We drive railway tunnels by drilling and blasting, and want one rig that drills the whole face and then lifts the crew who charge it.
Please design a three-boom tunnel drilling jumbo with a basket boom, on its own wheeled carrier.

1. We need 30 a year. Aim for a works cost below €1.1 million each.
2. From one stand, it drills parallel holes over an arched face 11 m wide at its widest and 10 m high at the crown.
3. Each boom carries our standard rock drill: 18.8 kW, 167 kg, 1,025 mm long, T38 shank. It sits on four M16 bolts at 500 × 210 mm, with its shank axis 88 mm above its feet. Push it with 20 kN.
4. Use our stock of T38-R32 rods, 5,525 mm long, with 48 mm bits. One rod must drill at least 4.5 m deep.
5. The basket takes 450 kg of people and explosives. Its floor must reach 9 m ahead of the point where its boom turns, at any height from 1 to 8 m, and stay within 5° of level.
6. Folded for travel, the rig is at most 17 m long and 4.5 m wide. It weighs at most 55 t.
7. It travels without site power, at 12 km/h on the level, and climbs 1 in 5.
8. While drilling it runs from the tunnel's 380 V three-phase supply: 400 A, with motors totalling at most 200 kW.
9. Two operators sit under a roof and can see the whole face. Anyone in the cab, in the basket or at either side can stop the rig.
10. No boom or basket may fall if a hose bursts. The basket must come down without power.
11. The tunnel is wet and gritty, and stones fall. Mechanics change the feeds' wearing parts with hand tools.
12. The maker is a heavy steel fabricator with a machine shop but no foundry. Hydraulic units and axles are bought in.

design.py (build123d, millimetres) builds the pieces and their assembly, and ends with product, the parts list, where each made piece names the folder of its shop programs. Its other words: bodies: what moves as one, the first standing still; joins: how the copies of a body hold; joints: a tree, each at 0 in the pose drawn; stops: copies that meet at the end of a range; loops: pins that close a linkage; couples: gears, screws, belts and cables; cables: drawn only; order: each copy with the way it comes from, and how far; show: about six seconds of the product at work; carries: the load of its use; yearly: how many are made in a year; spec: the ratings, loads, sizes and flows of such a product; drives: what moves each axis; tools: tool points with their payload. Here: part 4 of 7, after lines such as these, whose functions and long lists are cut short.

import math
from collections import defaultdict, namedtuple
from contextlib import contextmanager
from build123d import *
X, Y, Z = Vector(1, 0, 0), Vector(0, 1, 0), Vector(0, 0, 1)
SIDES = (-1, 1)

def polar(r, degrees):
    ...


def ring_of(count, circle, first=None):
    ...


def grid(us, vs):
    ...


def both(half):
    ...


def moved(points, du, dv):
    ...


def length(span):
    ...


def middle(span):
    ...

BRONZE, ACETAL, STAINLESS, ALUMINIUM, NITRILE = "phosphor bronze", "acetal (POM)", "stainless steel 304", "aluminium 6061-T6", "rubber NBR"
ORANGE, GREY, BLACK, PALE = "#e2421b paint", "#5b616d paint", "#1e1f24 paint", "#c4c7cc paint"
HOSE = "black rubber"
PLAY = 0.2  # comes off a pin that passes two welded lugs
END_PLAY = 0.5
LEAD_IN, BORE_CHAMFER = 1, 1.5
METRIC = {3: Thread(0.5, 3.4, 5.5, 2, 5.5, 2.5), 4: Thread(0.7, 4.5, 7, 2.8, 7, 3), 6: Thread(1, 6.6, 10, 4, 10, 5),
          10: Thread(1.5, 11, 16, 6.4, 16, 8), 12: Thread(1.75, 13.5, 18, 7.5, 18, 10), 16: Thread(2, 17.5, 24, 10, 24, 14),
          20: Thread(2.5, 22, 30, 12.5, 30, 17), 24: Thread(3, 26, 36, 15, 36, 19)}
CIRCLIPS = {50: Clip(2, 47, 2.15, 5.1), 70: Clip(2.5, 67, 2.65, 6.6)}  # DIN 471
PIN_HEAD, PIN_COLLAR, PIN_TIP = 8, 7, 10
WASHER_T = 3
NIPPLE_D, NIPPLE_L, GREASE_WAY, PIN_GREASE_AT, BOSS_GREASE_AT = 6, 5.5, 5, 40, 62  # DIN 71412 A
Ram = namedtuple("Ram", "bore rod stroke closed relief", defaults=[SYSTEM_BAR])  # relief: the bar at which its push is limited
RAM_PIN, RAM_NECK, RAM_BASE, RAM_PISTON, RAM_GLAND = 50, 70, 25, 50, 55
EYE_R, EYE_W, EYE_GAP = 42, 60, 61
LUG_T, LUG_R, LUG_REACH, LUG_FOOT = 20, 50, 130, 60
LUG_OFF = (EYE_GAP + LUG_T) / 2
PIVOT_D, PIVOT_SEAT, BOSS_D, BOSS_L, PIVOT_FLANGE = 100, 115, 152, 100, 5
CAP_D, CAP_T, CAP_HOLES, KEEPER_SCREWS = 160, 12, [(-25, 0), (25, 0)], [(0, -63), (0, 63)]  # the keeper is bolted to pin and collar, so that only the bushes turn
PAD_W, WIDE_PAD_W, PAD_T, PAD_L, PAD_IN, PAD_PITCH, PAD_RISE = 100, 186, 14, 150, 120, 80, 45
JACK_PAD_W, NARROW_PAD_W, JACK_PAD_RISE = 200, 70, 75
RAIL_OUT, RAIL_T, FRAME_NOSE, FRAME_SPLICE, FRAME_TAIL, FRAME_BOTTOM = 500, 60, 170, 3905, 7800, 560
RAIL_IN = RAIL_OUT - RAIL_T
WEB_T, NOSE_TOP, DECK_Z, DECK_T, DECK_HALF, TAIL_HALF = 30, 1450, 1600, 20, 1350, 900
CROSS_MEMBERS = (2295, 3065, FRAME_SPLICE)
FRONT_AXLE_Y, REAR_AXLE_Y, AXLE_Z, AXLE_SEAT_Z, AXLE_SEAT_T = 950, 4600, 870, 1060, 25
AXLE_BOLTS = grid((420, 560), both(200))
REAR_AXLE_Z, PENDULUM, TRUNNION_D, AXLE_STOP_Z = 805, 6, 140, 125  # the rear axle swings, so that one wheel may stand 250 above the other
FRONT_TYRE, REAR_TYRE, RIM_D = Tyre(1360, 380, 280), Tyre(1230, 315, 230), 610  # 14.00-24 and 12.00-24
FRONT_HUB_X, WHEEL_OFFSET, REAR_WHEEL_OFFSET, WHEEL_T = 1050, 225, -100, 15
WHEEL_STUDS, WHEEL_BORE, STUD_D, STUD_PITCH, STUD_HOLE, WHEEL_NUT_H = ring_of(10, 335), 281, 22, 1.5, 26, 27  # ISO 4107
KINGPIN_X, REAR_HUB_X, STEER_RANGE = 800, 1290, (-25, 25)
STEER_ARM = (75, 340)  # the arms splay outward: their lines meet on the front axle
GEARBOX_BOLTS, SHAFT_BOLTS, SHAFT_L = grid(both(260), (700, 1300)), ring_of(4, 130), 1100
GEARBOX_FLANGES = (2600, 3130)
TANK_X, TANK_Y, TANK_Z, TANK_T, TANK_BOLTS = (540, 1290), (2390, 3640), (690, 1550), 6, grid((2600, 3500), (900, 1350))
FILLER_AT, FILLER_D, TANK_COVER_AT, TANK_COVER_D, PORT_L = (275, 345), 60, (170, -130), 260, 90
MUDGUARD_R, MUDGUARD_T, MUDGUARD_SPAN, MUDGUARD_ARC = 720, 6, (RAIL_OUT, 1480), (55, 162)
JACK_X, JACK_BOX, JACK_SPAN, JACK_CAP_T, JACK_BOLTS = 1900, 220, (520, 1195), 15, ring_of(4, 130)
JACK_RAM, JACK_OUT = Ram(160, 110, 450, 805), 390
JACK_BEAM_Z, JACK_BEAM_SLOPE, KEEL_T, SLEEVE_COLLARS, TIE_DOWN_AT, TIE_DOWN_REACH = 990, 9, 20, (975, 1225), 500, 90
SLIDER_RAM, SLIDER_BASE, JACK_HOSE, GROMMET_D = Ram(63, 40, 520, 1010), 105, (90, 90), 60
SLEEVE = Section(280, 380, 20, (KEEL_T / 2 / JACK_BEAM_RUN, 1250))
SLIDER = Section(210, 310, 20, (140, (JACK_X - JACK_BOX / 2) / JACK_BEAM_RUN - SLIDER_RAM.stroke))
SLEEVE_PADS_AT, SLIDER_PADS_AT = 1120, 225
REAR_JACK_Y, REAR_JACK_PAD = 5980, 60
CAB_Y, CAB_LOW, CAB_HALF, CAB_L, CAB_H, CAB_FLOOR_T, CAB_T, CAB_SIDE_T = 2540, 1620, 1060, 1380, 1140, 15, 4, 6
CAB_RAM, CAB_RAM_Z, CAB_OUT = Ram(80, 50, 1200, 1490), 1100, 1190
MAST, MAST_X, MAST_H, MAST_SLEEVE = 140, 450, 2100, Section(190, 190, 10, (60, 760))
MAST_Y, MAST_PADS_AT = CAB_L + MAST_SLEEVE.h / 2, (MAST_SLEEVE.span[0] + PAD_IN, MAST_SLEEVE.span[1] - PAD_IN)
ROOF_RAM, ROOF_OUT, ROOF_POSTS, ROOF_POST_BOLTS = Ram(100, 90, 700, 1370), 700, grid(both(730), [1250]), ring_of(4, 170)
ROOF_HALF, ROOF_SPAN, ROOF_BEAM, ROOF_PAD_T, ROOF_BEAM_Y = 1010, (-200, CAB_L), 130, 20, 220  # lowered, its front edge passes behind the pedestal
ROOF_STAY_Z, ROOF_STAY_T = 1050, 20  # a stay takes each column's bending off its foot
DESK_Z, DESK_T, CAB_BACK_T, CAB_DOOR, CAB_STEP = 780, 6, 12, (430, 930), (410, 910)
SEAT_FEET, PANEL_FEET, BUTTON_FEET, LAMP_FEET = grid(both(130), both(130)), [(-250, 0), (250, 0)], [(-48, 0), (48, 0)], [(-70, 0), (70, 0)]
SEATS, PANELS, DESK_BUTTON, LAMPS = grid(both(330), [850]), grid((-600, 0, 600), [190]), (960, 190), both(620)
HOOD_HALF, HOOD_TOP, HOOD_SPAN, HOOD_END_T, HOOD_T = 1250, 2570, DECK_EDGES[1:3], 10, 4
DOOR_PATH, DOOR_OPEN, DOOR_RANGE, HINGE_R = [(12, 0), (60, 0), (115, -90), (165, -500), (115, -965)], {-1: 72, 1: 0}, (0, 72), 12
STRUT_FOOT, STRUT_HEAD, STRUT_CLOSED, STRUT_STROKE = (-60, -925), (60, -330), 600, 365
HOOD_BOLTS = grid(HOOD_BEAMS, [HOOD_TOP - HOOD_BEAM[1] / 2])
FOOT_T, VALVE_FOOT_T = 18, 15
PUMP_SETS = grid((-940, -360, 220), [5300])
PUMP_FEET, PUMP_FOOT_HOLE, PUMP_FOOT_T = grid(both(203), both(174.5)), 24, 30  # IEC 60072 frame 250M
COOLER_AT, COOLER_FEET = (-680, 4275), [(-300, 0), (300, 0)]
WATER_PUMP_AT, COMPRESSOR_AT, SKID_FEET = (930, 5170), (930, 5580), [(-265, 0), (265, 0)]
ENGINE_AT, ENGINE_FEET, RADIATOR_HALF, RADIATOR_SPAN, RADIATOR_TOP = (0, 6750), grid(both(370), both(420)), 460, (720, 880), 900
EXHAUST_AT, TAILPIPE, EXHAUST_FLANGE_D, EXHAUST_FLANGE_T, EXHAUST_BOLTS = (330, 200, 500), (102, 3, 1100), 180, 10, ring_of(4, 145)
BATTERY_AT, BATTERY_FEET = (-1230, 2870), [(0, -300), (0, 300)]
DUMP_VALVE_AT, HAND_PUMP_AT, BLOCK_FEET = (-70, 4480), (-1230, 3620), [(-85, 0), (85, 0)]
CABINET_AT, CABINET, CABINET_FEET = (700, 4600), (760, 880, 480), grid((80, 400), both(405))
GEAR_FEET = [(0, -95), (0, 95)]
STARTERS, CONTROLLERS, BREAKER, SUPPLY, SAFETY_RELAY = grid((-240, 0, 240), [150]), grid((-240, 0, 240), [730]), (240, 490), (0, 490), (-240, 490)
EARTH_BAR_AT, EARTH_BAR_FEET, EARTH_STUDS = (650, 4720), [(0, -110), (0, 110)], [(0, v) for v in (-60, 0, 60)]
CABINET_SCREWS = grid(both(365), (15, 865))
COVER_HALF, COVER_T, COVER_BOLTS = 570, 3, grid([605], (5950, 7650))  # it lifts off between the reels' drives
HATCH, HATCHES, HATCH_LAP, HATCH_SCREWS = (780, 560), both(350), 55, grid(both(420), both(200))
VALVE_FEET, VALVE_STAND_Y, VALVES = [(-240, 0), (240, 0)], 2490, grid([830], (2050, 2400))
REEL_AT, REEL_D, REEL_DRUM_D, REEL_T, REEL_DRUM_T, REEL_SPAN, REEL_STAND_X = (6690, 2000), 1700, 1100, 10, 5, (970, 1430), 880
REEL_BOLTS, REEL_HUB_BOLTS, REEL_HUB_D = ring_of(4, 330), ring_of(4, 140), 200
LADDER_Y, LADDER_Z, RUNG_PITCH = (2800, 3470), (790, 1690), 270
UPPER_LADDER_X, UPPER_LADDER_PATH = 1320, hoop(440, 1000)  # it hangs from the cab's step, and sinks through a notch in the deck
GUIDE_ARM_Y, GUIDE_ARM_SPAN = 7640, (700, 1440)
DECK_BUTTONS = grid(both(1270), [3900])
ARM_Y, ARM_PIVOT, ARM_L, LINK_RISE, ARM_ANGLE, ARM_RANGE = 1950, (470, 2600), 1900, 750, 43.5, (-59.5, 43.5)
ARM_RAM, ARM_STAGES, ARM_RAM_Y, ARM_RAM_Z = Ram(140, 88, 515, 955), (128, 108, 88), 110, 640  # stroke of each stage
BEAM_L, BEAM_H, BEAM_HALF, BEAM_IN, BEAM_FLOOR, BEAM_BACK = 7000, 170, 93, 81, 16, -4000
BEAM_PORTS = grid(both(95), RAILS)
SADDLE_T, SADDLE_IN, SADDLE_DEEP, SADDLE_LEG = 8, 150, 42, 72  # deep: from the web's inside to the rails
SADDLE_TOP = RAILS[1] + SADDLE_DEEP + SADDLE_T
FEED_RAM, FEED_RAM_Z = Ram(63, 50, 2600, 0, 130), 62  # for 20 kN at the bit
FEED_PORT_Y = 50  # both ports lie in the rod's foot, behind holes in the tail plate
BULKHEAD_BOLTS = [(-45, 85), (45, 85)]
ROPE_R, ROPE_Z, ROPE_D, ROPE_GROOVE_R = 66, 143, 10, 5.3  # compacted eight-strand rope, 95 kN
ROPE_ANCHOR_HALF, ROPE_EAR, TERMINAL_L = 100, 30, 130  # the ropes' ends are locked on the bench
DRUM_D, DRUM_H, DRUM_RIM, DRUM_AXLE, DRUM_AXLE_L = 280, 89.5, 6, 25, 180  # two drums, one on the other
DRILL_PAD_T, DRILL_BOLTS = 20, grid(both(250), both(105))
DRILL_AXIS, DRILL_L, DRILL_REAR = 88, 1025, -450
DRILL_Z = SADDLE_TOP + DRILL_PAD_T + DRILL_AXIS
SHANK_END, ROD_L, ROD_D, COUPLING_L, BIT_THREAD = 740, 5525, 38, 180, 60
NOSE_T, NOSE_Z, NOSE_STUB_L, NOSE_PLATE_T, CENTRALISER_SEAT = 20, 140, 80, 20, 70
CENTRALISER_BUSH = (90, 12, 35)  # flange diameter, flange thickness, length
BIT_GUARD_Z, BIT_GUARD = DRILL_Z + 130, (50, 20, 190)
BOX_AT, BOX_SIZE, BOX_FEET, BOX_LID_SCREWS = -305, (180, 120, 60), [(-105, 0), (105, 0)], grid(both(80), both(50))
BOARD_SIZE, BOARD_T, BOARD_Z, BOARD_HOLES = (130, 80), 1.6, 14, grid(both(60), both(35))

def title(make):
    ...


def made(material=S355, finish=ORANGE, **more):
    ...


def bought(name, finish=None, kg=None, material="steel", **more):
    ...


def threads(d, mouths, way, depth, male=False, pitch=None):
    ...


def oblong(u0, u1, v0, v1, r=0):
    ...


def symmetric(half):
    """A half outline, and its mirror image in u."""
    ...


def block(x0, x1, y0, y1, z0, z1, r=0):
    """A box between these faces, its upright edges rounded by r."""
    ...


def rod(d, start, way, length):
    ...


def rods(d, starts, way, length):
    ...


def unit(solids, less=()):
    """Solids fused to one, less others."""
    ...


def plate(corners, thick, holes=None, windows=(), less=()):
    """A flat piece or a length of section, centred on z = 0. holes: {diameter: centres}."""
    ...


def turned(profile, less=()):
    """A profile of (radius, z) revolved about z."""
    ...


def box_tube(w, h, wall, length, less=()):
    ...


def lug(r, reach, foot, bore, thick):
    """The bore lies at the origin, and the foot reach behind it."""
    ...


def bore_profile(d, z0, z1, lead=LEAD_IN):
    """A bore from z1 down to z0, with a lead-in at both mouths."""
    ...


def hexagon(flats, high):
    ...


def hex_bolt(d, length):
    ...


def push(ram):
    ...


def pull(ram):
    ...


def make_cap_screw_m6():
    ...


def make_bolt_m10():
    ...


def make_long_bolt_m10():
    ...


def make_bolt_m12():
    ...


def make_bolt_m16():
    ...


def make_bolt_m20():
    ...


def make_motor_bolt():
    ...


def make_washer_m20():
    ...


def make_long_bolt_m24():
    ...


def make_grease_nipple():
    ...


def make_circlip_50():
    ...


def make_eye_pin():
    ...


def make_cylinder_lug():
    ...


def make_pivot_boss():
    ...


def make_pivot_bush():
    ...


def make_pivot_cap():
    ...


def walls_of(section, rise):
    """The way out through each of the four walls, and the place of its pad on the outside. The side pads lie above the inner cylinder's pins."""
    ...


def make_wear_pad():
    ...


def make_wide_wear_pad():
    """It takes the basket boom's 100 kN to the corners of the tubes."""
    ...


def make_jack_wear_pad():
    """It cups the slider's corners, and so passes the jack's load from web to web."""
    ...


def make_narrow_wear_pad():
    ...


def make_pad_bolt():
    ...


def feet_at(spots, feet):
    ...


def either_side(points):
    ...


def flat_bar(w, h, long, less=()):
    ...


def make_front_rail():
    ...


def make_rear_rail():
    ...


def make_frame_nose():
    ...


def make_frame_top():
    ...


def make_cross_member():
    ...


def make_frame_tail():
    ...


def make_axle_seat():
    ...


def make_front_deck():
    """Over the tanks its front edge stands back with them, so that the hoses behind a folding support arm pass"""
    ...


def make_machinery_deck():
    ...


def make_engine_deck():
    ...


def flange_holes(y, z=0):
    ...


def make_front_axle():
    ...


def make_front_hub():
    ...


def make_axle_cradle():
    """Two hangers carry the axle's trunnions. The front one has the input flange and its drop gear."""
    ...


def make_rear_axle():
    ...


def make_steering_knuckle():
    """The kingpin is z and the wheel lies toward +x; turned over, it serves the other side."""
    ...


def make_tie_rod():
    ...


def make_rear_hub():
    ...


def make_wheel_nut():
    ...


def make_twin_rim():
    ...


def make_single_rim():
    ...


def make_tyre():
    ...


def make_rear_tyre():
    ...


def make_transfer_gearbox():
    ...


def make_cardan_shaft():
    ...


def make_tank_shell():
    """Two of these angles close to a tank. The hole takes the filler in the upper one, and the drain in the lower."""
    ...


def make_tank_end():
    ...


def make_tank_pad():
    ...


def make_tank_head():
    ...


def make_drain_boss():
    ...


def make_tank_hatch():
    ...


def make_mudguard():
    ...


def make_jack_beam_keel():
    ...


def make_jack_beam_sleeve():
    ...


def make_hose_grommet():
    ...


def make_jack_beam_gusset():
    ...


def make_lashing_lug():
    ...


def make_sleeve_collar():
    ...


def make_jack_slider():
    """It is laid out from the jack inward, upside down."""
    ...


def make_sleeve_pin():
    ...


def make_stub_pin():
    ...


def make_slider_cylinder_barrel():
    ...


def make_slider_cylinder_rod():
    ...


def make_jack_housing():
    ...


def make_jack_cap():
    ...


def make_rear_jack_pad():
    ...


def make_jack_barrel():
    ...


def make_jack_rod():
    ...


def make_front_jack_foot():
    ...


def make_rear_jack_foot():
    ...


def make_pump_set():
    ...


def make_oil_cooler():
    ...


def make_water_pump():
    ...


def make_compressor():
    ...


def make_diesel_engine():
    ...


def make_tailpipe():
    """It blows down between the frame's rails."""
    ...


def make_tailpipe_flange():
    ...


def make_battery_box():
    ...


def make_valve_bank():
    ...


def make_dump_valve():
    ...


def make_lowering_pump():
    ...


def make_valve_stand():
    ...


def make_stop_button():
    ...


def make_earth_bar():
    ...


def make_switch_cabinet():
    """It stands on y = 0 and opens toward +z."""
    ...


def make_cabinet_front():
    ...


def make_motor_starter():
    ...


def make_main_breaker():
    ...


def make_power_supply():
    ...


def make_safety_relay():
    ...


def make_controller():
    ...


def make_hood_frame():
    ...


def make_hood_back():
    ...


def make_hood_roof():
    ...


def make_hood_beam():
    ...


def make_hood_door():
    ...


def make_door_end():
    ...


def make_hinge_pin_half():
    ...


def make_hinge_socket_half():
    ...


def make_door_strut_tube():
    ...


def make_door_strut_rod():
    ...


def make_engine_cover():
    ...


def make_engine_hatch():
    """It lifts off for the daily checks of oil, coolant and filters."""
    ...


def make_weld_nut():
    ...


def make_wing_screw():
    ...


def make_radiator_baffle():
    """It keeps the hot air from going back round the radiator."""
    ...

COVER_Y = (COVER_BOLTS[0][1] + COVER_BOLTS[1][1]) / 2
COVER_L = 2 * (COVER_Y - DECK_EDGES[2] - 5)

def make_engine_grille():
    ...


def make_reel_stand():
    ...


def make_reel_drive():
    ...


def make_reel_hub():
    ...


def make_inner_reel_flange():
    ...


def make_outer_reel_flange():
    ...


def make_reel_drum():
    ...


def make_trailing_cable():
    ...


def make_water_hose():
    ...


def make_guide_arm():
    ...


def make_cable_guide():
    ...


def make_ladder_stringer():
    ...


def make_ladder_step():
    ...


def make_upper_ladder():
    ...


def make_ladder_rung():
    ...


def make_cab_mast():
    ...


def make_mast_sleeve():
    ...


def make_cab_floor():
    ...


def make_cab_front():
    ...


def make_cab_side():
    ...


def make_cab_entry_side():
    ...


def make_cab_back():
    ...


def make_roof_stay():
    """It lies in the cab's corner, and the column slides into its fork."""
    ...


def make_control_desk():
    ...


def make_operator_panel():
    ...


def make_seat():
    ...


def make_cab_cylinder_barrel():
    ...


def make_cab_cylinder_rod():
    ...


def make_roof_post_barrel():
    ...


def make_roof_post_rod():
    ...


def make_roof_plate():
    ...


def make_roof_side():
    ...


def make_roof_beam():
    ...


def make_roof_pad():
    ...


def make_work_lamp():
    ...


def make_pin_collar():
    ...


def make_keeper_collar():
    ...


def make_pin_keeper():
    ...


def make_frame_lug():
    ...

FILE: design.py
@bought(f"shoulder screw {DRUM_AXLE} x {DRUM_AXLE_L}, M20, ISO 7379", "blackened steel", threads=threads(20, [(0, 0, -DRUM_AXLE_L)], -Z, 28, male=True))
def make_drum_axle():
    return unit([rod(36, (0, 0, 0), Z, 16), rod(DRUM_AXLE, (0, 0, 0), -Z, DRUM_AXLE_L), rod(20, (0, 0, -DRUM_AXLE_L), -Z, 28)], [Pos(0, 0, 6) * hexagon(12, 10)])


@bought("ISO4017 M20x35")
def make_carriage_bolt():
    return hex_bolt(20, 35)


@bought("swaged stud terminal M16 for 10 mm wire rope, 95 kN, with lock nut", "zinc steel", threads=threads(16, [(0, 0, 0)], -Z, 55, male=True))
def make_rope_terminal():
    return unit([hexagon(METRIC[16].flats, 13), rod(16, (0, 0, -55), Z, 100), rod(18, (0, 0, 45), Z, TERMINAL_L - 45)])


@bought("ISO4032 M16")
def make_rope_nut():
    return unit([hexagon(METRIC[16].flats, 14.8)], [rod(16, (0, 0, 0), Z, 15)])


@made()
def make_drill_pad():
    return plate(oblong(*both(300), *both(128), 15), DRILL_PAD_T, {16: DRILL_BOLTS})


@made()
def make_rope_lug():
    top = SADDLE_TOP - SADDLE_T
    return plate([(45, ROPE_Z - 18), (BEAM_IN - 1.5, ROPE_Z - 18), (BEAM_IN - 1.5, top), (24, top)], ROPE_EAR, {METRIC[16].clear: [(ROPE_R, ROPE_Z)]})


@made()
def make_rope_anchor():
    half, notch = ROPE_ANCHOR_HALF, ROPE_ANCHOR_HALF - ROPE_EAR
    shape = symmetric([(half, 65, 5), (half, ROPE_Z + 19, 3), (notch, ROPE_Z + 19, 3), (notch, ROPE_Z - 28, 6)])
    return plate(shape, 2 * (BEAM_IN - ROPE_R), {12: BULKHEAD_BOLTS}, less=[rod(METRIC[16].clear, (-half, ROPE_Z, 0), X, 2 * half)])


@made()
def make_bulkhead_foot():
    return plate(oblong(*both(70), 60, 110, 5), 10, {METRIC[12].clear: BULKHEAD_BOLTS})


# Heights and diameters: percussion, its return and the lubricating air on the lower drum; flushing water and both rotation lines on the upper
DRILL_HOSES = [(SADDLE_TOP + rise, d) for rise, d in ((22, 28), (52, 28), (75, 16), (112, 28), (138, 20), (160, 20))]
BULKHEAD_Y = 212


@made()
def make_hose_bulkhead():
    (near, far), top = (BULKHEAD_Y + dy for dy in both(35)), DRILL_HOSES[-1][0] + 40
    shape = [(BEAM_HALF + 10, 64), (far, 64, 30), (far, top, 15), (near, top, 15), (near, 106, 6), (BEAM_HALF + 10, 106)]
    return plate(shape, 12, windows=[oblong(BULKHEAD_Y - 18, BULKHEAD_Y + 18, DRILL_HOSES[0][0] - 18, DRILL_HOSES[-1][0] + 18, 16)])


@made()
def make_feed_tail_plate():
    return plate(oblong(*both(125), -10, BEAM_H + 10, 15), NOSE_T, {METRIC[12].clear: BEAM_PORTS, METRIC[20].clear: [(0, FEED_RAM_Z)], 40: either_side([(FEED_PORT_Y, FEED_RAM_Z)])})


@made()
def make_feed_nose_plate():
    half = [(130, -20, 15), (130, 200, 20), (65, 260, 20), (65, DRILL_Z + 50, 20), (25, DRILL_Z + 80), (25, BIT_GUARD_Z)]
    return plate(symmetric(half), NOSE_T, {METRIC[12].clear: BEAM_PORTS, CENTRALISER_SEAT: [(0, DRILL_Z)]})


@made()
def make_bit_guard():
    return flat_bar(*BIT_GUARD)


@made()
def make_nose_stub():
    return box_tube(120, 160, 8, NOSE_STUB_L)


@made()
def make_nose_pad_plate():
    return plate(210, NOSE_PLATE_T, {20: [(0, 0)]})


@bought("rubber stinger pad 230 x 80 on an M20 stud", "dark grey rubber", 4, "rubber", threads=threads(20, [(0, 0, 0)], -Z, 20, male=True))
def make_nose_pad():
    return turned([(0, -20), (10, -20), (10, 0), (115, 0), (115, 80, 20), (0, 80)], [block(-35, 35, -120, -50, 10, 80, 15)])


@made()
def make_middle_centraliser():
    return lug(60, DRILL_Z - SADDLE_TOP, 100, CENTRALISER_SEAT, NOSE_T)


@made(ACETAL, "white plastic")
def make_centraliser_bush():
    """A wearing part, held by its flange and a DIN 471 circlip."""
    (flange_d, flange, long), clip = CENTRALISER_BUSH, CIRCLIPS[CENTRALISER_SEAT]
    r, groove = (CENTRALISER_SEAT - 4 * PLAY) / 2, NOSE_T + END_PLAY
    return turned([(flange_d / 2, -flange), (flange_d / 2, 0), (r, 0), (r, groove), (clip.groove / 2, groove), (clip.groove / 2, groove + clip.slot), (r, groove + clip.slot),
                   (r, long - 2 * LEAD_IN), (r - LEAD_IN, long), *bore_profile(ROD_D + 2, -flange, long)])


ROCK_DRILL = "hydraulic rock drill, 18.8 kW, 40 to 50 Hz, with rotation motor 780 N m, 0 to 150 rpm, T38 shank"


@bought(ROCK_DRILL, "#2c6b58 paint", 162)
def make_rock_drill():
    """The shank's axis is x; the feet lie about the origin."""
    front = DRILL_REAR + DRILL_L
    body = [block(DRILL_REAR, 180, -80, 80, -DRILL_AXIS + 5, 80, 20), block(-290, 290, *both(125), -DRILL_AXIS, 18 - DRILL_AXIS, 15),
            rod(170, (180, 0, 0), X, 220), rod(120, (400, 0, 0), X, front - 400),  # gearbox and flushing head
            block(180, 300, -60, 60, 0, 165, 15), rod(100, (-30, 0, 115), X, 210),  # rotation motor
            rod(130, (-120, -130, 15), Y, 260), rod(120, (-280, 0, 80), Z, 45),  # accumulators
            block(DRILL_REAR + 60, DRILL_REAR + 130, *both(160), -DRILL_AXIS - 15, 70)]  # manifold for six hoses
    room = [rod(45 + PLAY, (front - 150, 0, 0), X, 150), rod(60, (front - 200, 0, 0), X, 50)]
    return unit(body, [*room, *rods(METRIC[16].clear, [(*p, -DRILL_AXIS) for p in DRILL_BOLTS], Z, 18)])


@bought(ROCK_DRILL, "blackened steel", 5, threads=threads(ROD_D, [(SHANK_END, 0, 0)], -X, COUPLING_L / 2, male=True, pitch=15.6))
def make_drill_shank():
    front = DRILL_REAR + DRILL_L
    return unit([rod(58, (front - 199.5, 0, 0), X, 49), rod(45, (front - 160, 0, 0), X, 210), rod(ROD_D, (front, 0, 0), X, SHANK_END - front)])


@bought("T38 coupling sleeve", "blackened steel", threads=threads(ROD_D, [(0, 0, -COUPLING_L / 2)], Z, COUPLING_L, pitch=15.6))
def make_rod_coupling():
    return plate(55, COUPLING_L, {ROD_D: [(0, 0)]})


@bought("drifter rod T38-R32 x 5525", "blackened steel",
        threads=threads(ROD_D, [(0, 0, 0)], Z, COUPLING_L / 2, True, 15.6) + threads(32, [(0, 0, ROD_L)], -Z, BIT_THREAD, True, 12.7))
def make_drill_rod():
    return turned([(5, 0), (ROD_D / 2, 0), (ROD_D / 2, ROD_L - BIT_THREAD - 5), (16, ROD_L - BIT_THREAD), (16, ROD_L), (5, ROD_L)])


@bought("carbide button bit 48 mm, R32", "#c9a23a paint", threads=threads(32, [(0, 0, 0)], -Z, BIT_THREAD, pitch=12.7))
def make_drill_bit():
    crown = turned([(16, -BIT_THREAD), (21, -BIT_THREAD), (21, 35), (24, 55), (20, 65), (0, 65), (0, 0), (16, 0)])
    return unit([crown, *rods(9, [(*p, 60) for p in ring_of(5, 27)], Z, 10)])


# ---------------------------------------------------------------- sensor collection box

JUNCTION_BOX = "die-cast junction box 180 x 120 x 60, IP67, with lid, seal and two glands"


@bought(JUNCTION_BOX, ORANGE, 0.9, "aluminium",
        threads=threads(3, [(*p, BOARD_Z) for p in BOARD_HOLES], -Z, 8) + threads(6, [(*p, BOX_SIZE[2]) for p in BOX_LID_SCREWS], -Z, 14))
def make_junction_box():
    w, h, deep = BOX_SIZE
    with BuildPart() as part:
        add([block(*both(w / 2), *both(h / 2), 0, deep, 8), block(*both(w / 2 + 26), -20, 20, 0, 6, 5), rod(24, (0, -h / 2 - 16, 36), Y, h + 32)])
        add([block(*both(w / 2 - 4), *both(h / 2 - 4), 4, deep, 4), rod(12, (0, -h, 36), Y, 2 * h)], mode=Mode.SUBTRACT)
        add([*rods(7, BOARD_HOLES, Z, BOARD_Z), *rods(15, BOX_LID_SCREWS, Z, deep)])
        add([*rods(3, [(*p, BOARD_Z) for p in BOARD_HOLES], -Z, 8), *rods(6, [(*p, deep) for p in BOX_LID_SCREWS], -Z, 14), *rods(METRIC[6].clear, BOX_FEET, Z, 6)], mode=Mode.SUBTRACT)
    return part.part


@bought("lid with seal for junction box 180 x 120", ORANGE, 0.3, "aluminium")
def make_junction_box_lid():
    return plate(oblong(*both(BOX_SIZE[0] / 2), *both(BOX_SIZE[1] / 2), 8), 6, {METRIC[6].clear: BOX_LID_SCREWS})


@made("FR4", "green")
def make_sensor_board():
    with BuildPart() as part:
        with BuildSketch():
            Rectangle(*BOARD_SIZE)
            with Locations(*BOARD_HOLES):
                Circle(1.6, mode=Mode.SUBTRACT)
        extrude(amount=BOARD_T)
    return part.part


# ---------------------------------------------------------------- laying the pieces out

places, bodies = defaultdict(list), defaultdict(list)
joins, joints, stops, loops, couples, drives, tools, cables, order = ([] for _ in range(9))
benches, barrels = [order], {}


def lay(origin, u=X, v=Y):
    """The place of a piece whose x and y lie along u and v."""
    return Plane(Vector(origin), x_dir=u, z_dir=u.cross(v)).location


def aim(origin, axis, u=None):
    """The place of a round piece whose z lies along axis and, where it matters, whose x lies along u."""
    return Plane(Vector(origin), x_dir=u, z_dir=axis).location


def numbers(vector):
    return [round(c, 13) for c in vector]


@contextmanager
def group(name, *moves):
    """What is put inside is built aside, and then brought in along these moves, listed from its place outward."""
    benches.append([])
    yield
    steps = benches.pop()
    benches[-1] += [{"group": name, "steps": steps}, step(["@" + name], moves)]


def step(names, moves):
    if len(moves) > 1:
        return {"put": names, "path": [numbers(move) for move in moves]}
    return {"put": names, **({"from": numbers(moves[0].normalized()), "travel": round(moves[0].length)} if moves else {})}


def bring(names, *moves):
    benches[-1].append(step(names, moves))
    return names


class Link:
    """What moves as one, with the frame in which its pieces are laid out. It is named after the joint that moves it."""

    def __init__(self, name, frame):
        self.name, self.frame = name, frame

    def point(self, p):
        return (self.frame * Pos(Vector(p))).position

    def way(self, v):
        return self.point(v) - self.frame.position

    def at(self, place):
        return Link(self.name, self.frame * place)

    def joint(self, name, kind, at, axis, now, limits, **more):
        span = {"range": [round(end - now, 2) for end in limits]} if limits else {}
        joints.append({"name": name, "type": kind, "on": self.name, "moves": name, "at": numbers(self.point(at)), "axis": numbers(self.way(axis)), **span, **more})

    def hinge(self, name, at, axis, now=0, limits=None, **more):
        self.joint(name, "hinge", at, axis, now, limits, **more)
        return Link(name, self.frame * Location(tuple(at), tuple(axis), now))

    def slide(self, name, at, axis, now=0, limits=None, **more):
        self.joint(name, "slide", at, axis, now, limits, **more)
        return Link(name, self.frame * Pos(axis * now))

    def copy(self, make, place=Pos()):
        places[title(make)].append(self.frame * place)
        name = f"{title(make)}-{len(places[title(make)])}"
        bodies[self.name].append(name)
        return name

    def put(self, make, place, *moves, **joined):
        """One copy, the moves that take it out of its place, and what it is joined to (weld=, press=, glue=)."""
        name = self.copy(make, place)
        bring([name], *map(self.way, moves))
        joins.extend([name, other, how] for how, others in joined.items() for other in ([others] if isinstance(others, str) else others))
        return name

    def screw(self, make, seats, out, travel=80, *onward):
        return bring([self.copy(make, aim(seat, out)) for seat in seats], *map(self.way, (out * travel, *onward)))

    def nipple(self, seat, out):
        self.screw(make_grease_nipple, [seat], out, 20)

    def pin(self, middle, axis, make=make_eye_pin, grip=EYE_GAP + 2 * LUG_T):
        """A pin on which something turns."""
        self.plain_pin(middle, axis, make, grip)
        self.nipple(Vector(middle) - axis * (grip / 2 + PIN_HEAD), -axis)

    def plain_pin(self, middle, axis, make, grip, clip=make_circlip_50, seat_way=None):
        """A headed pin that is pushed in along axis, and its circlip."""
        name = self.put(make, aim(Vector(middle) - axis * grip / 2, axis, seat_way), axis * -(grip + 2 * PIN_TIP))
        self.put(clip, aim(Vector(middle) + axis * (grip / 2 + END_PLAY), axis), axis * 2 * PIN_TIP, snap=name)

    def boss(self, mouth, out, greased_from, travel, on):
        return self.put(make_pivot_boss, aim(mouth, -out, greased_from), out * travel, weld=on), Vector(mouth), out, greased_from

    def bush(self, bosses):
        for boss, mouth, out, greased_from in bosses:
            self.put(make_pivot_bush, aim(mouth, -out, greased_from), out * BOSS_L, press=boss)
            self.nipple(mouth - out * BOSS_GREASE_AT + greased_from * BOSS_D / 2, greased_from)

    def cap(self, end, out, across):
        self.put(make_pivot_cap, lay(Vector(end) + out * CAP_T / 2, across, out.cross(across)), out * 50)
        self.screw(make_bolt_m16, [Vector(end) + out * CAP_T + across * u for u, _ in CAP_HOLES], out)

    def via(self, *points):
        return [[self.name, numbers(self.point(p))] for p in points]

    def heading(self, point, way):
        return [[self.name, numbers(self.point(point)), numbers(self.way(way))]]


def close_loop(first, second, at, axis=None):
    loops.append({"between": [first.name, second.name], "at": numbers(at), **({"axis": numbers(axis)} if axis else {"type": "ball"})})


def drive(link, by, rated, speed, peak=None, **more):
    drives.append({"joint": link.name, "by": by[:2], "rated": round(rated, -1), "peak": round(peak or rated, -1), "speed": speed, "brake": True, **more})


def cable(d, *runs, finish=HOSE):
    cables.append({"d": d, "finish": finish, "through": [point for run in runs for point in run]})


def sliding_ram(ram, makes, fixed, base, moving, tip, pin_axis):
    """A cylinder in line with the slide that it works."""
    a, b = fixed.point(base), moving.point(tip)
    frame = lay(a, (b - a).normalized(), fixed.way(pin_axis))
    return [Link(fixed.name, frame).copy(makes[0]), Link(moving.name, frame).copy(makes[1], Pos((b - a).length - ram.closed, 0, 0))]


def swinging_ram(name, ram, makes, fixed, base, moving, tip, pin_axis):
    """A cylinder that is pinned to two links. makes: the barrel, then each stage."""
    a, b = fixed.point(base), moving.point(tip)
    stages = [Link(fixed.name, lay(a, (b - a).normalized(), fixed.way(pin_axis))).hinge(f"{name} barrel", (0, 0, 0), Y)]
    count = len(makes) - 1
    for k in range(1, count + 1):
        stages.append(stages[-1].slide(f"{name} rod" if k == count else f"{name} stage {k}", (RAM_NECK, 0, 0), X, ((b - a).length - ram.closed) / count))
    close_loop(stages[-1], moving, b, fixed.way(pin_axis))
    barrels[name] = stages[0]
    return [stage.copy(make) for stage, make in zip(stages, makes)]


carrier = Link("carrier", Pos())


def facing(y, side=1):
    """The place of a plate that stands across the carrier; side -1 turns it over."""
    return lay((0, y, 0), X * side, Z)


def bolt_down(link, make, place, feet, bolt=make_bolt_m16, thick=FOOT_T, moves=(Z * 1200,), overhang=0):
    spot = link.at(place)
    spot.put(make, Pos(), *moves)
    if overhang:
        screw_from_sides(spot, bolt, [(*p, thick) for p in feet], Z, overhang, Z * 600)
    else:
        spot.screw(bolt, [(*p, thick) for p in feet], Z, 45)
    return spot


def screw_from_sides(link, bolt, seats, out, overhang, *onward, travel=40):
    """Bolts that come in sideways under something, and are tightened with a spanner."""
    for side in SIDES:
        link.screw(bolt, [seat for seat in seats if seat[0] * side > 0], out, travel, X * side * overhang, *onward)


Pads = namedtuple("Pads", "top_and_bottom sides rise bolt")
JACK_PADS = Pads(make_jack_wear_pad, make_narrow_wear_pad, JACK_PAD_RISE, make_long_bolt_m10)
MAST_PADS = Pads(make_wear_pad, make_wear_pad, 0, make_pad_bolt)
BASKET_PADS = [Pads(make, make_wear_pad, PAD_RISE, make_pad_bolt) for make in (make_wide_wear_pad, make_wear_pad)]


def fit_pads(link, section, at, pads, mouth=None):
    """Four pads inside a mouth that opens this way, or outside a tail; the bolts come through the wall."""
    for way, spot in walls_of(section, pads.rise):
        face, head, out = (-section.wall - PAD_T / 2, 0, way) if mouth else (PAD_T / 2, -section.wall, -way)
        link.put(pads.top_and_bottom if way.Z else pads.sides, lay(spot + X * at + way * face, way.cross(X), way), mouth * 250 if mouth else way * 50)
        link.screw(pads.bolt, [spot + X * (at + dx) + way * head for dx in both(PAD_PITCH / 2)], out, 35, out * 45 if mouth else X * -250)


def fit_jack(name, link, x, y, make_foot):
    top = link.at(link.frame.inverse() * lay((x, y, JACK_SPAN[1]), -Z, Y))
    leg = top.slide(name, (0, 0, 0), X, JACK_OUT, (0, JACK_RAM.stroke))
    jack = bring([top.copy(make_jack_barrel), leg.copy(make_jack_rod), leg.copy(make_foot, aim((JACK_RAM.closed, 0, 0), -X))], Z * -800)
    top.screw(make_bolt_m16, [(-JACK_CAP_T, *p) for p in JACK_BOLTS], -X)
    drive(leg, jack, push(JACK_RAM), 40)


def fit_jack_housing(link, x, y, to):
    upright = Link(link.name, Pos(x, y, 0))
    housing = upright.put(make_jack_housing, Pos(0, 0, middle(JACK_SPAN)), X * math.copysign(300, x), weld=to)
    upright.put(make_jack_cap, Pos(0, 0, JACK_SPAN[1] + JACK_CAP_T / 2), X * math.copysign(300, x), weld=housing)


def jack_beam_half(side):
    run, fall = polar(1, JACK_BEAM_SLOPE)
    return carrier.at(lay((0, 0, JACK_BEAM_Z), Vector(side * run, 0, -fall), Y * side))

def build_frame():
    members = [carrier.put(make_cross_member, facing(CROSS_MEMBERS[0]))]
    front = {side: carrier.put(make_front_rail, across(side * (RAIL_OUT - RAIL_T / 2)), X * side * 300, weld=members[0]) for side in SIDES}
    rear = {side: carrier.put(make_rear_rail, across(side * (RAIL_OUT - RAIL_T / 2)), X * side * 300, weld=front[side]) for side in SIDES}
    members += [carrier.put(make_cross_member, facing(y), Z * 1200, weld=front.values()) for y in CROSS_MEMBERS[1:]]
    for x in both(LUG_OFF):
        carrier.put(make_cylinder_lug, lay((x, CAB_Y + CAB_L + LUG_REACH, CAB_RAM_Z), Y, Z), Z * 700, weld=members[-1])
    nose = carrier.put(make_frame_nose, facing(FRAME_NOSE - WEB_T / 2), Y * -300, weld=front.values())
    carrier.put(make_frame_tail, facing(FRAME_TAIL + WEB_T / 2), Y * 300, weld=rear.values())
    carrier.put(make_frame_top, Pos(0, 0, NOSE_TOP - WEB_T / 2), Z * 300, weld=[nose, *front.values()])
    keel = carrier.put(make_jack_beam_keel, across(0, JACK_BEAM_Z), Y * -300, weld=nose)
    for side in SIDES:
        for y, rail in ((FRONT_AXLE_Y, front[side]), (REAR_AXLE_Y, rear[side])):
            carrier.put(make_axle_seat, lay((0, y, AXLE_SEAT_Z - AXLE_SEAT_T / 2), X * side, Y), Z * -600, weld=rail)
        for dy, y in grid(both(ARM_RAM_Y), both(LUG_OFF)):
            carrier.put(make_frame_lug, lay((side * (RAIL_OUT + LUG_REACH), ARM_Y + dy + y, ARM_RAM_Z), X * side, Z), X * side * 600, weld=front[side])
        pad = carrier.put(make_rear_jack_pad, Pos(side * (RAIL_OUT + REAR_JACK_PAD / 2), REAR_JACK_Y, 1000), X * side * 600, weld=rear[side])
        fit_jack_housing(carrier, side * (RAIL_OUT + REAR_JACK_PAD + JACK_BOX / 2), REAR_JACK_Y, pad)
        half = jack_beam_half(side)
        sleeve = half.put(make_jack_beam_sleeve, across(SLEEVE.span[0]), Y * -side * 400, weld=[keel, nose])
        for x in SLEEVE_COLLARS:
            half.put(make_sleeve_collar, lay((x, 0, 0), -Z, Y), X * 400, weld=sleeve)
        half.put(make_jack_beam_gusset, lay((0, side * (SLEEVE.w - RAIL_T) / 2, SLEEVE.h / 2), X, Z), Z * 300, weld=[sleeve, nose])
        half.put(make_lashing_lug, lay((TIE_DOWN_AT, 0, -SLEEVE.h / 2 - TIE_DOWN_REACH), -Z, X), Z * -100, weld=sleeve)
        half.put(make_hose_grommet, aim((JACK_HOSE[0], -side * SLEEVE.w / 2, JACK_HOSE[1]), Y * -side), Y * -side * 50, press=sleeve)
        carrier.put(make_mudguard, lay((side * middle(MUDGUARD_SPAN), FRONT_AXLE_Y, AXLE_Z), Y, Z), Z * 800, weld=front[side])
    decks = [carrier.put(make, Pos(0, 0, DECK_Z - DECK_T / 2), Z * 300, weld=rails.values()) for make, rails in ((make_front_deck, front), (make_machinery_deck, rear), (make_engine_deck, rear))]
    for side in SIDES:
        carrier.put(make_cab_mast, Pos(side * MAST_X, CAB_Y + MAST_Y, DECK_Z + MAST_H / 2), Z * 300, weld=decks[0])
        carrier.put(make_valve_stand, facing(VALVE_STAND_Y + 7.5, side), Z * 300, weld=decks[0])
        carrier.put(make_reel_stand, lay((side * (REEL_STAND_X - 15), *REEL_AT), Y, Z), Z * 300, weld=decks[2])
        arm = carrier.put(make_guide_arm, lay((side * middle(GUIDE_ARM_SPAN), GUIDE_ARM_Y, DECK_Z + 40), Y, Z), Z * 300, weld=decks[2])
        carrier.put(make_cable_guide, lay((side * middle(REEL_SPAN), GUIDE_ARM_Y, DECK_Z + 80), X, Z), Z * 300, weld=arm)
    stringers = [carrier.put(make_ladder_stringer, facing(y), X * 300, weld=decks[0]) for y in LADDER_Y]
    for k in range(4):
        carrier.put(make_ladder_step, lay((DECK_HALF + 55, middle(LADDER_Y), LADDER_Z[0] + 50 + k * RUNG_PITCH), X, Z), X * 300, weld=stringers)
    return decks


def build_outriggers():
    sliders = {}
    for side, name in zip(SIDES, ("left", "right")):
        half = jack_beam_half(side)
        slider = sliders[side] = half.slide(f"{name} jack slider", (SLEEVE_PADS_AT, 0, 0), X, SLIDER_RAM.stroke, (0, SLIDER_RAM.stroke))
        eye = (SLIDER_BASE + SLIDER_RAM.closed, 0, 0)
        ram = bring(sliding_ram(SLIDER_RAM, (make_slider_cylinder_barrel, make_slider_cylinder_rod), half, (SLIDER_BASE, 0, 0), slider, eye, Y), half.way(X * 1500))
        half.plain_pin((SLIDER_BASE, 0, 0), Y * side, make_sleeve_pin, SLEEVE.w)
        with group(f"{name} slider", half.way(X * 1200)):
            fit_jack_housing(slider, side * JACK_X, 0, slider.put(make_jack_slider, lay((SLIDER.span[1], 0, 0), Y, -Z)))
            fit_pads(slider, SLIDER, SLIDER_PADS_AT, JACK_PADS)
        fit_pads(half, SLEEVE, SLEEVE_PADS_AT, JACK_PADS, X)
        half.nipple((SLIDER_PADS_AT, 0, -SLEEVE.h / 2), -Z)
        slider.plain_pin(eye, Y * side, make_stub_pin, SLIDER.w)
        drive(slider, ram, pull(SLIDER_RAM), 80, push(SLIDER_RAM))
        fit_jack(f"{name} front jack", slider, side * JACK_X, 0, make_front_jack_foot)
        fit_jack(f"{name} rear jack", carrier, side * (RAIL_OUT + REAR_JACK_PAD + JACK_BOX / 2), REAR_JACK_Y, make_rear_jack_foot)
    return sliders


def build_running_gear():
    carrier.put(make_transfer_gearbox, Pos(), Y * -90, Z * -1000)
    carrier.screw(make_bolt_m20, [(u, CROSS_MEMBERS[1] - WEB_T / 2 - 25, v) for u, v in GEARBOX_BOLTS], -Y)
    front, cradle = carrier.at(Pos(0, FRONT_AXLE_Y, AXLE_Z)), carrier.at(Pos(0, REAR_AXLE_Y, REAR_AXLE_Z))
    rear = cradle.hinge("rear axle pendulum", (0, 0, 0), Y, 0, both(PENDULUM), holds_by="load")
    front_unit, rear_unit, hubs, knuckles = [front.copy(make_front_axle)], [rear.copy(make_rear_axle), cradle.copy(make_axle_cradle)], [], {}
    stops.extend({"joint": rear.name, "at": end, "between": rear_unit[:2]} for end in both(PENDULUM))
    for side, name in zip(SIDES, ("left", "right")):
        knuckle = knuckles[side] = rear.hinge("steering" if side > 0 else "left steering knuckle", (side * KINGPIN_X, 0, 0), Z, 0, STEER_RANGE if side > 0 else None)
        rear_unit.append(knuckle.copy(make_steering_knuckle, lay((0, 0, 0), X * side, Y)))
        if side > 0:
            drive(knuckle, [rear_unit[0], rear_unit[-1]], 18000, 12, brake=False)
        for axle, parts, make, x, size, end in ((front, front_unit, make_front_hub, FRONT_HUB_X, FRONT_TYRE, "front"), (knuckle, rear_unit, make_rear_hub, REAR_HUB_X - KINGPIN_X, REAR_TYRE, "rear")):
            hub, ratio = axle.hinge(f"{name} {end} wheel", (side * x, 0, 0), X).at(lay((0, 0, 0), Y * side, Z)), size.d / FRONT_TYRE.d
            parts.append(hub.copy(make))
            drive(hub, [parts[0 if axle is front else -2], parts[-1]], 25000 * ratio, round(350 / ratio))  # a quarter of the one travel motor: 15 degrees in low gear, 15 km/h in high
            hubs.append((hub, end))
    tie = knuckles[1].hinge("tie rod", (*STEER_ARM, 0), Z)
    rear_unit.append(tie.copy(make_tie_rod, Pos(-KINGPIN_X - STEER_ARM[0], 0, 0)))
    close_loop(tie, knuckles[-1], knuckles[-1].point((-STEER_ARM[0], STEER_ARM[1], 0)), Z)
    for y, out, parts, start in ((FRONT_AXLE_Y, -Y, front_unit, GEARBOX_FLANGES[0] - SHAFT_L), (REAR_AXLE_Y, Y, rear_unit, GEARBOX_FLANGES[1])):
        flanges = [(flange_holes(start + 10, AXLE_Z), Y), (flange_holes(start + SHAFT_L - 10, AXLE_Z), -Y)][::round(out.Y)]
        carrier.put(make_cardan_shaft, lay((0, start, AXLE_Z), Z, X), out * 850, Z * -500)
        screw_from_sides(carrier, make_bolt_m12, *flanges[0], 120, Z * -500)
        bring(parts, Z * -800)
        carrier.screw(make_bolt_m20, [(u, y + v, AXLE_SEAT_Z - AXLE_SEAT_T - 25) for u, v in either_side(AXLE_BOLTS)], -Z)
        screw_from_sides(carrier, make_bolt_m12, *flanges[1], 120, Z * -500)
    for hub, end in hubs:
        twins = [(make_twin_rim, make_tyre, lay((0, 0, WHEEL_T), X, Y * way), WHEEL_OFFSET) for way in SIDES]
        wheels = twins if end == "front" else [(make_single_rim, make_rear_tyre, Pos(), REAR_WHEEL_OFFSET)]
        for disc, rubber, place, offset in wheels:
            bring([hub.copy(disc, place), hub.copy(rubber, place * Pos(0, 0, offset))], hub.way(Z * 1500))
        hub.screw(make_wheel_nut, [(*p, WHEEL_T * len(wheels)) for p in WHEEL_STUDS], Z, 120)
    return rear


def build_tank(name, side, make_rear_end, ports, fittings):
    """Laid out with X outward and Y up. It gives the ways out of its two ports."""
    tank, aft = carrier.at(lay((side * middle(TANK_X), middle(TANK_Y), middle(TANK_Z)), X * side, Z)), Z * -side
    face, (u, w) = aft * (length(TANK_Y) / 2 + TANK_T), FILLER_AT
    with group(name, Z * -1100):
        shells = [tank.put(make_tank_shell, Pos())]
        shells.append(tank.put(make_tank_shell, Rot(0, 0, 180), (Y - X) * 300, weld=shells[0]))
        tank.put(make_tank_end, Pos(aft * TANK_T / 2 - face), aft * -100, weld=shells)
        end = tank.put(make_rear_end, Pos(face - aft * TANK_T / 2), aft * 100, weld=shells)
        tank.put(make_tank_hatch, aim(face + Vector(TANK_COVER_AT), aft), aft * 100, weld=end)
        for port, make in zip(ports, fittings):
            tank.put(make, aim(face + Vector(port.at), aft, X), aft * (port.inside + 50), weld=end)
        for up, shell, make in zip(SIDES, shells, (make_drain_boss, make_tank_head)):
            tank.put(make, aim((up * u, up * length(TANK_Z) / 2, w), Y * up), Y * up * 300, weld=shell)
        for y, _ in TANK_BOLTS[::2]:
            carrier.put(make_tank_pad, lay((side * (RAIL_OUT + TANK_X[0]) / 2, y, (TANK_BOLTS[0][1] + TANK_BOLTS[1][1]) / 2), Y, -X), X * -side * 100, weld=shells[1])
    carrier.screw(make_long_bolt_m24, [(side * RAIL_IN, *p) for p in TANK_BOLTS], X * -side, 120, Z * -900)
    return [tank.heading(face + Vector(port.at) + aft * PORT_L, aft) for port in ports]


def on_deck(spot):
    return Pos(*spot, DECK_Z)


def build_engine_bay():
    engine = carrier.at(on_deck(ENGINE_AT))
    outlet = engine.at(Pos(EXHAUST_AT))
    with group("engine", Z * 1700):
        engine.put(make_diesel_engine, Pos())
        with group("tailpipe", Z * -100, X * 400):
            flange = outlet.put(make_tailpipe_flange, Pos(0, 0, -EXHAUST_FLANGE_T / 2))
            outlet.put(make_tailpipe, Pos(0, 0, -EXHAUST_FLANGE_T - TAILPIPE[2] / 2), Z * -100, weld=flange)
        outlet.screw(make_bolt_m10, [(*p, -EXHAUST_FLANGE_T) for p in EXHAUST_BOLTS], -Z)
    engine.screw(make_bolt_m16, [(*p, FOOT_T) for p in ENGINE_FEET], Z, 45)
    lids = [carrier.at(Pos(0, COVER_Y + y, HOOD_TOP + COVER_T / 2)) for y in HATCHES]
    with group("engine cover", Z * 1200):
        halves = {1: carrier.put(make_engine_cover, facing(COVER_Y))}
        halves[-1] = carrier.put(make_engine_cover, facing(COVER_Y, -1), X * -300, weld=halves[1])
        carrier.put(make_radiator_baffle, facing(ENGINE_AT[1] + middle(RADIATOR_SPAN)), Y * 400, weld=halves.values())
        carrier.put(make_engine_grille, facing(COVER_Y + (COVER_L + COVER_T) / 2), Y * 100, weld=halves.values())
        for lid, (u, v) in grid(lids, HATCH_SCREWS):
            lid.put(make_weld_nut, aim((u, v, -COVER_T), -Z), Z * -50, weld=halves[math.copysign(1, u)])
    carrier.screw(make_bolt_m12, [(*p, DECK_Z + COVER_T) for p in either_side(COVER_BOLTS)], Z)
    for lid in lids:
        lid.put(make_engine_hatch, Pos(0, 0, COVER_T / 2), Z * 100)
        lid.screw(make_wing_screw, [(*p, COVER_T) for p in HATCH_SCREWS], Z)


def build_machinery(deck):
    for make, y, out in zip((make_hood_frame, make_hood_back), HOOD_SPAN, SIDES):
        carrier.put(make, facing(y - out * HOOD_END_T / 2), Z * 1200, weld=deck)
    bolt_down(carrier, make_earth_bar, on_deck(EARTH_BAR_AT), EARTH_BAR_FEET, make_cap_screw_m6, 6)
    for spot in PUMP_SETS:
        pump = carrier.at(on_deck(spot))
        pump.put(make_pump_set, Pos(), Z * 1200)
        for make, seat in ((make_washer_m20, PUMP_FOOT_T), (make_motor_bolt, PUMP_FOOT_T + WASHER_T)):
            screw_from_sides(pump, make, [(*p, seat) for p in PUMP_FEET], Z, 85, Z * 600, travel=60)
    for make, spot in ((make_dump_valve, DUMP_VALVE_AT), (make_lowering_pump, HAND_PUMP_AT)):
        bolt_down(carrier, make, on_deck(spot), BLOCK_FEET, make_long_bolt_m10, VALVE_FOOT_T)
    bolt_down(carrier, make_oil_cooler, on_deck(COOLER_AT), COOLER_FEET, overhang=180)
    for make, spot, feet in ((make_water_pump, WATER_PUMP_AT, SKID_FEET), (make_compressor, COMPRESSOR_AT, SKID_FEET), (make_battery_box, BATTERY_AT, BATTERY_FEET)):
        bolt_down(carrier, make, on_deck(spot), feet)
    cabinet = carrier.at(lay((*CABINET_AT, DECK_Z), Y, Z))
    with group("switch cabinet", Z * 1200):
        cabinet.put(make_switch_cabinet, Pos())
        for make, spots in ((make_motor_starter, STARTERS), (make_controller, CONTROLLERS), (make_main_breaker, [BREAKER]), (make_power_supply, [SUPPLY]), (make_safety_relay, [SAFETY_RELAY])):
            for spot in spots:
                bolt_down(cabinet, make, Pos(*spot, 15), GEAR_FEET, make_cap_screw_m6, 6)
        cabinet.put(make_cabinet_front, Pos(0, 0, CABINET[2] + 3), Z * 100)
        cabinet.screw(make_cap_screw_m6, [(*p, CABINET[2] + 6) for p in CABINET_SCREWS], Z)
    carrier.screw(make_bolt_m16, [(*p, DECK_Z + FOOT_T) for p in moved(CABINET_FEET, *CABINET_AT)], Z)
    with group("hood roof", Z * 300):  # it unbolts with its doors, for a crane to lift the pump sets out
        roof = carrier.put(make_hood_roof, Pos(0, 0, HOOD_TOP + HOOD_T / 2))
        for x, z in HOOD_BOLTS:
            carrier.put(make_hood_beam, lay((x, middle(HOOD_SPAN), z), X, Z), Z * -100, weld=roof)
    for y, out in zip(HOOD_SPAN, SIDES):
        carrier.screw(make_bolt_m12, [(x, y, z) for x, z in HOOD_BOLTS], Y * out, 40)
    for side, name in zip(SIDES, ("left", "right")):
        jamb = carrier.at(lay((side * (HOOD_HALF + HINGE_R), middle(HOOD_SPAN), HOOD_TOP), X * side, Z))
        door = jamb.hinge(f"{name} hood door", (0, 0, 0), Z, DOOR_OPEN[side], DOOR_RANGE)
        door_joint, sockets = joints[-1], []
        for z in both(550):
            fixed, socket = bring([jamb.copy(make_hinge_pin_half, Pos(0, 0, z)), door.copy(make_hinge_socket_half, Pos(0, 0, z))], jamb.way(X * 300))
            joins.append([fixed, roof, "weld"])
            sockets.append(socket)
        z = side * (length(HOOD_SPAN) / 2 - HOOD_END_T - 15)
        strut = swinging_ram(f"{name} door strut", Ram(24, 14, STRUT_STROKE, STRUT_CLOSED), (make_door_strut_tube, make_door_strut_rod), jamb, (*STRUT_FOOT, z), door, (*STRUT_HEAD, z), Z * -side)
        bring(strut, Y * 60, X * side * 400)
        jamb.screw(make_bolt_m10, [(*STRUT_FOOT, z)], Z * -side, 30)
        skin = door.put(make_hood_door, Pos(), X * 400, weld=sockets)
        for out in SIDES:
            door.put(make_door_end, Pos(0, 0, out * (length(HOOD_SPAN) - HOOD_END_T) / 2), X * 400, weld=skin)
        door.screw(make_bolt_m10, [(*STRUT_HEAD, z)], Z * -side, 30)
        door_joint["holds_by"] = strut  # it locks the door open or shut; its release is reached through the hood's front frame
    build_engine_bay()
    for spot in DECK_BUTTONS:
        bolt_down(carrier, make_stop_button, on_deck(spot), BUTTON_FEET, make_cap_screw_m6, 6)
    for x, z in either_side(VALVES):
        bolt_down(carrier, make_valve_bank, lay((x, VALVE_STAND_Y, z), X, Z), VALVE_FEET, make_bolt_m10, VALVE_FOOT_T, (Z * 30, X * math.copysign(700, x)))
    for side, name, load in ((-1, "hose reel", make_water_hose), (1, "cable reel", make_trailing_cable)):
        stand = carrier.at(lay((side * REEL_STAND_X, *REEL_AT), Y * side, Z))
        reel = stand.hinge(name, (0, 0, 0), Z)
        drive(reel, bring([stand.copy(make_reel_drive), reel.copy(make_reel_hub)], X * side * 900), 1500, 120)
        stand.screw(make_bolt_m20, [(*p, 25) for p in REEL_BOLTS], Z)
        near, far = (x - REEL_STAND_X for x in REEL_SPAN)
        with group(f"{name} drum", X * side * 900):
            drum = reel.put(make_reel_drum, Pos(0, 0, (near + far) / 2))
            reel.put(make_inner_reel_flange, Pos(0, 0, near - REEL_T / 2), Z * -100, weld=drum)
            reel.put(make_outer_reel_flange, Pos(0, 0, far + REEL_T / 2), Z * 100, weld=drum)
        reel.screw(make_bolt_m16, [(*p, far + REEL_T) for p in REEL_HUB_BOLTS], Z)
        reel.put(load, Pos(0, 0, (near + far) / 2))
        order[-1]["in_place"] = "wound"
    return cabinet


def build_cab():
    cab = carrier.slide("cab lift", (MAST_X, CAB_Y + MAST_Y, DECK_Z), Z, CAB_OUT, (0, CAB_RAM.stroke)).at(Pos(0, CAB_Y, CAB_LOW))
    roof = cab.slide("roof lift", (*ROOF_POSTS[0], 0), Z, ROOF_OUT, (0, ROOF_RAM.stroke)).at(Pos(0, 0, ROOF_RAM.closed))
    foot, eye = (0, CAB_Y + CAB_L + LUG_REACH, CAB_RAM_Z), (0, CAB_L + LUG_REACH, CAB_RAM_Z + CAB_RAM.closed - CAB_LOW)
    with group("cab", Z * 1200):
        floor = cab.put(make_cab_floor, Pos(0, 0, -CAB_FLOOR_T / 2))
        walls = [cab.put(make, across(side * (CAB_HALF - CAB_SIDE_T / 2)), Z * 300, weld=floor) for side, make in zip(SIDES, (make_cab_side, make_cab_entry_side))]
        cab.put(make_cab_front, across(0), Y * -300, weld=[floor, *walls])
        back = cab.put(make_cab_back, facing(CAB_L - CAB_BACK_T / 2), Y * 300, weld=[floor, *walls])
        cab.put(make_control_desk, Pos(0, 0, DESK_Z - DESK_T / 2), Y * 200, Z * 500, weld=walls)
        sleeves = [cab.at(lay((x, MAST_Y, 0), Z, X)) for x in both(MAST_X)]
        for side, sleeve, wall in zip(SIDES, sleeves, walls):
            sleeve.put(make_mast_sleeve, along(MAST_SLEEVE.span), Z * 300, weld=back)
            cab.put(make_cylinder_lug, lay(Vector(eye) + X * side * LUG_OFF, Y, Z), Y * 300, weld=back)
            cab.put(make_roof_stay, lay((0, 0, ROOF_STAY_Z), X * side, Y), Z * 200, weld=[back, wall])
        hanger = cab.at(lay((UPPER_LADDER_X, middle(CAB_STEP), -CAB_FLOOR_T), Y, -Z))
        ladder = hanger.put(make_upper_ladder, Pos(), Y * 100, weld=floor)
        for k in range(1, 4):
            hanger.put(make_ladder_rung, lay(Y * k * UPPER_LADDER_PATH[1][1] / 4, Y, Z), Z * -100, weld=ladder)
        for sleeve, (at, end) in grid(sleeves, list(zip(MAST_PADS_AT, SIDES))):
            fit_pads(sleeve, MAST_SLEEVE, at, MAST_PADS, X * end)
        for spot in PANELS:
            bolt_down(cab, make_operator_panel, Pos(*spot, DESK_Z), PANEL_FEET, make_cap_screw_m6, 6, (Y * 100, Z * 500))
        bolt_down(cab, make_stop_button, Pos(*DESK_BUTTON, DESK_Z), BUTTON_FEET, make_cap_screw_m6, 6)
        for spot in SEATS:
            bolt_down(cab, make_seat, Pos(*spot), SEAT_FEET, make_bolt_m12, 12, overhang=135)
        for spot in ROOF_POSTS:
            post = bring([cab.copy(make_roof_post_barrel, lay(spot, Z, X)), roof.copy(make_roof_post_rod, lay((*spot, -ROOF_RAM.closed), Z, X))], X * math.copysign(200, -spot[0]), Z * 1200)
            screw_from_sides(cab.at(Pos(*spot)), make_bolt_m12, [(*p, 12) for p in ROOF_POST_BOLTS], Z, 70, Z * 900, Y * -300, Z * 1400)
    drive(roof, post, 2 * pull(ROOF_RAM), 50)
    ram = bring(sliding_ram(CAB_RAM, (make_cab_cylinder_barrel, make_cab_cylinder_rod), carrier, foot, cab, eye, X), Z * 3000)
    order[-3:] = order[-1:] + order[-3:-1]  # the cylinder stands ready before the cab is lowered onto its masts
    carrier.pin(foot, X)
    cab.pin(eye, X)
    drive(cab, ram, push(CAB_RAM), 80)
    top = ROOF_PAD_T + ROOF_BEAM
    with group("roof", Z * 400):
        sheet = roof.put(make_roof_plate, Pos(0, 0, top + 4))
        sides = [roof.put(make_roof_side, across(x, top), Z * -300, weld=sheet) for x in both(ROOF_HALF - 4)]
        beams = [roof.put(make_roof_beam, lay((0, y, top - ROOF_BEAM / 2), Y, Z), Z * -300, weld=[sheet, *sides]) for y in (ROOF_BEAM_Y, ROOF_POSTS[0][1])]
        for spot in ROOF_POSTS:
            roof.put(make_roof_pad, Pos(*spot, ROOF_PAD_T / 2), Z * -300, weld=beams[1])
        for x in LAMPS:
            bolt_down(roof, make_work_lamp, lay((x, ROOF_BEAM_Y - ROOF_BEAM / 2, top - ROOF_BEAM / 2), X, Z), LAMP_FEET, make_cap_screw_m6, 6)
    roof.screw(make_bolt_m12, [(*p, -12) for p in feet_at(ROOF_POSTS, ROOF_POST_BOLTS)], -Z)
    return cab, roof


def fit_collar(link, on, inside, out, pin_way):
    """The one at the pin's tip is tapped for the keeper."""
    return link.put(make_keeper_collar if out.dot(pin_way) > 0 else make_pin_collar, aim(inside, out, X), out * 60, weld=on)


def fit_capped_pin(link, make, head, tip):
    out = (tip - head).normalized()
    link.put(make, aim(head - out * END_PLAY, out, X), head - tip - out * 20)
    end = link.at(aim(tip, out, X))
    end.put(make_pin_keeper, Pos(0, 0, CAP_T / 2), Z * 50)
    for bolt, holes in ((make_bolt_m16, CAP_HOLES), (make_bolt_m12, KEEPER_SCREWS)):
        end.screw(bolt, [(*p, CAP_T) for p in holes], Z)
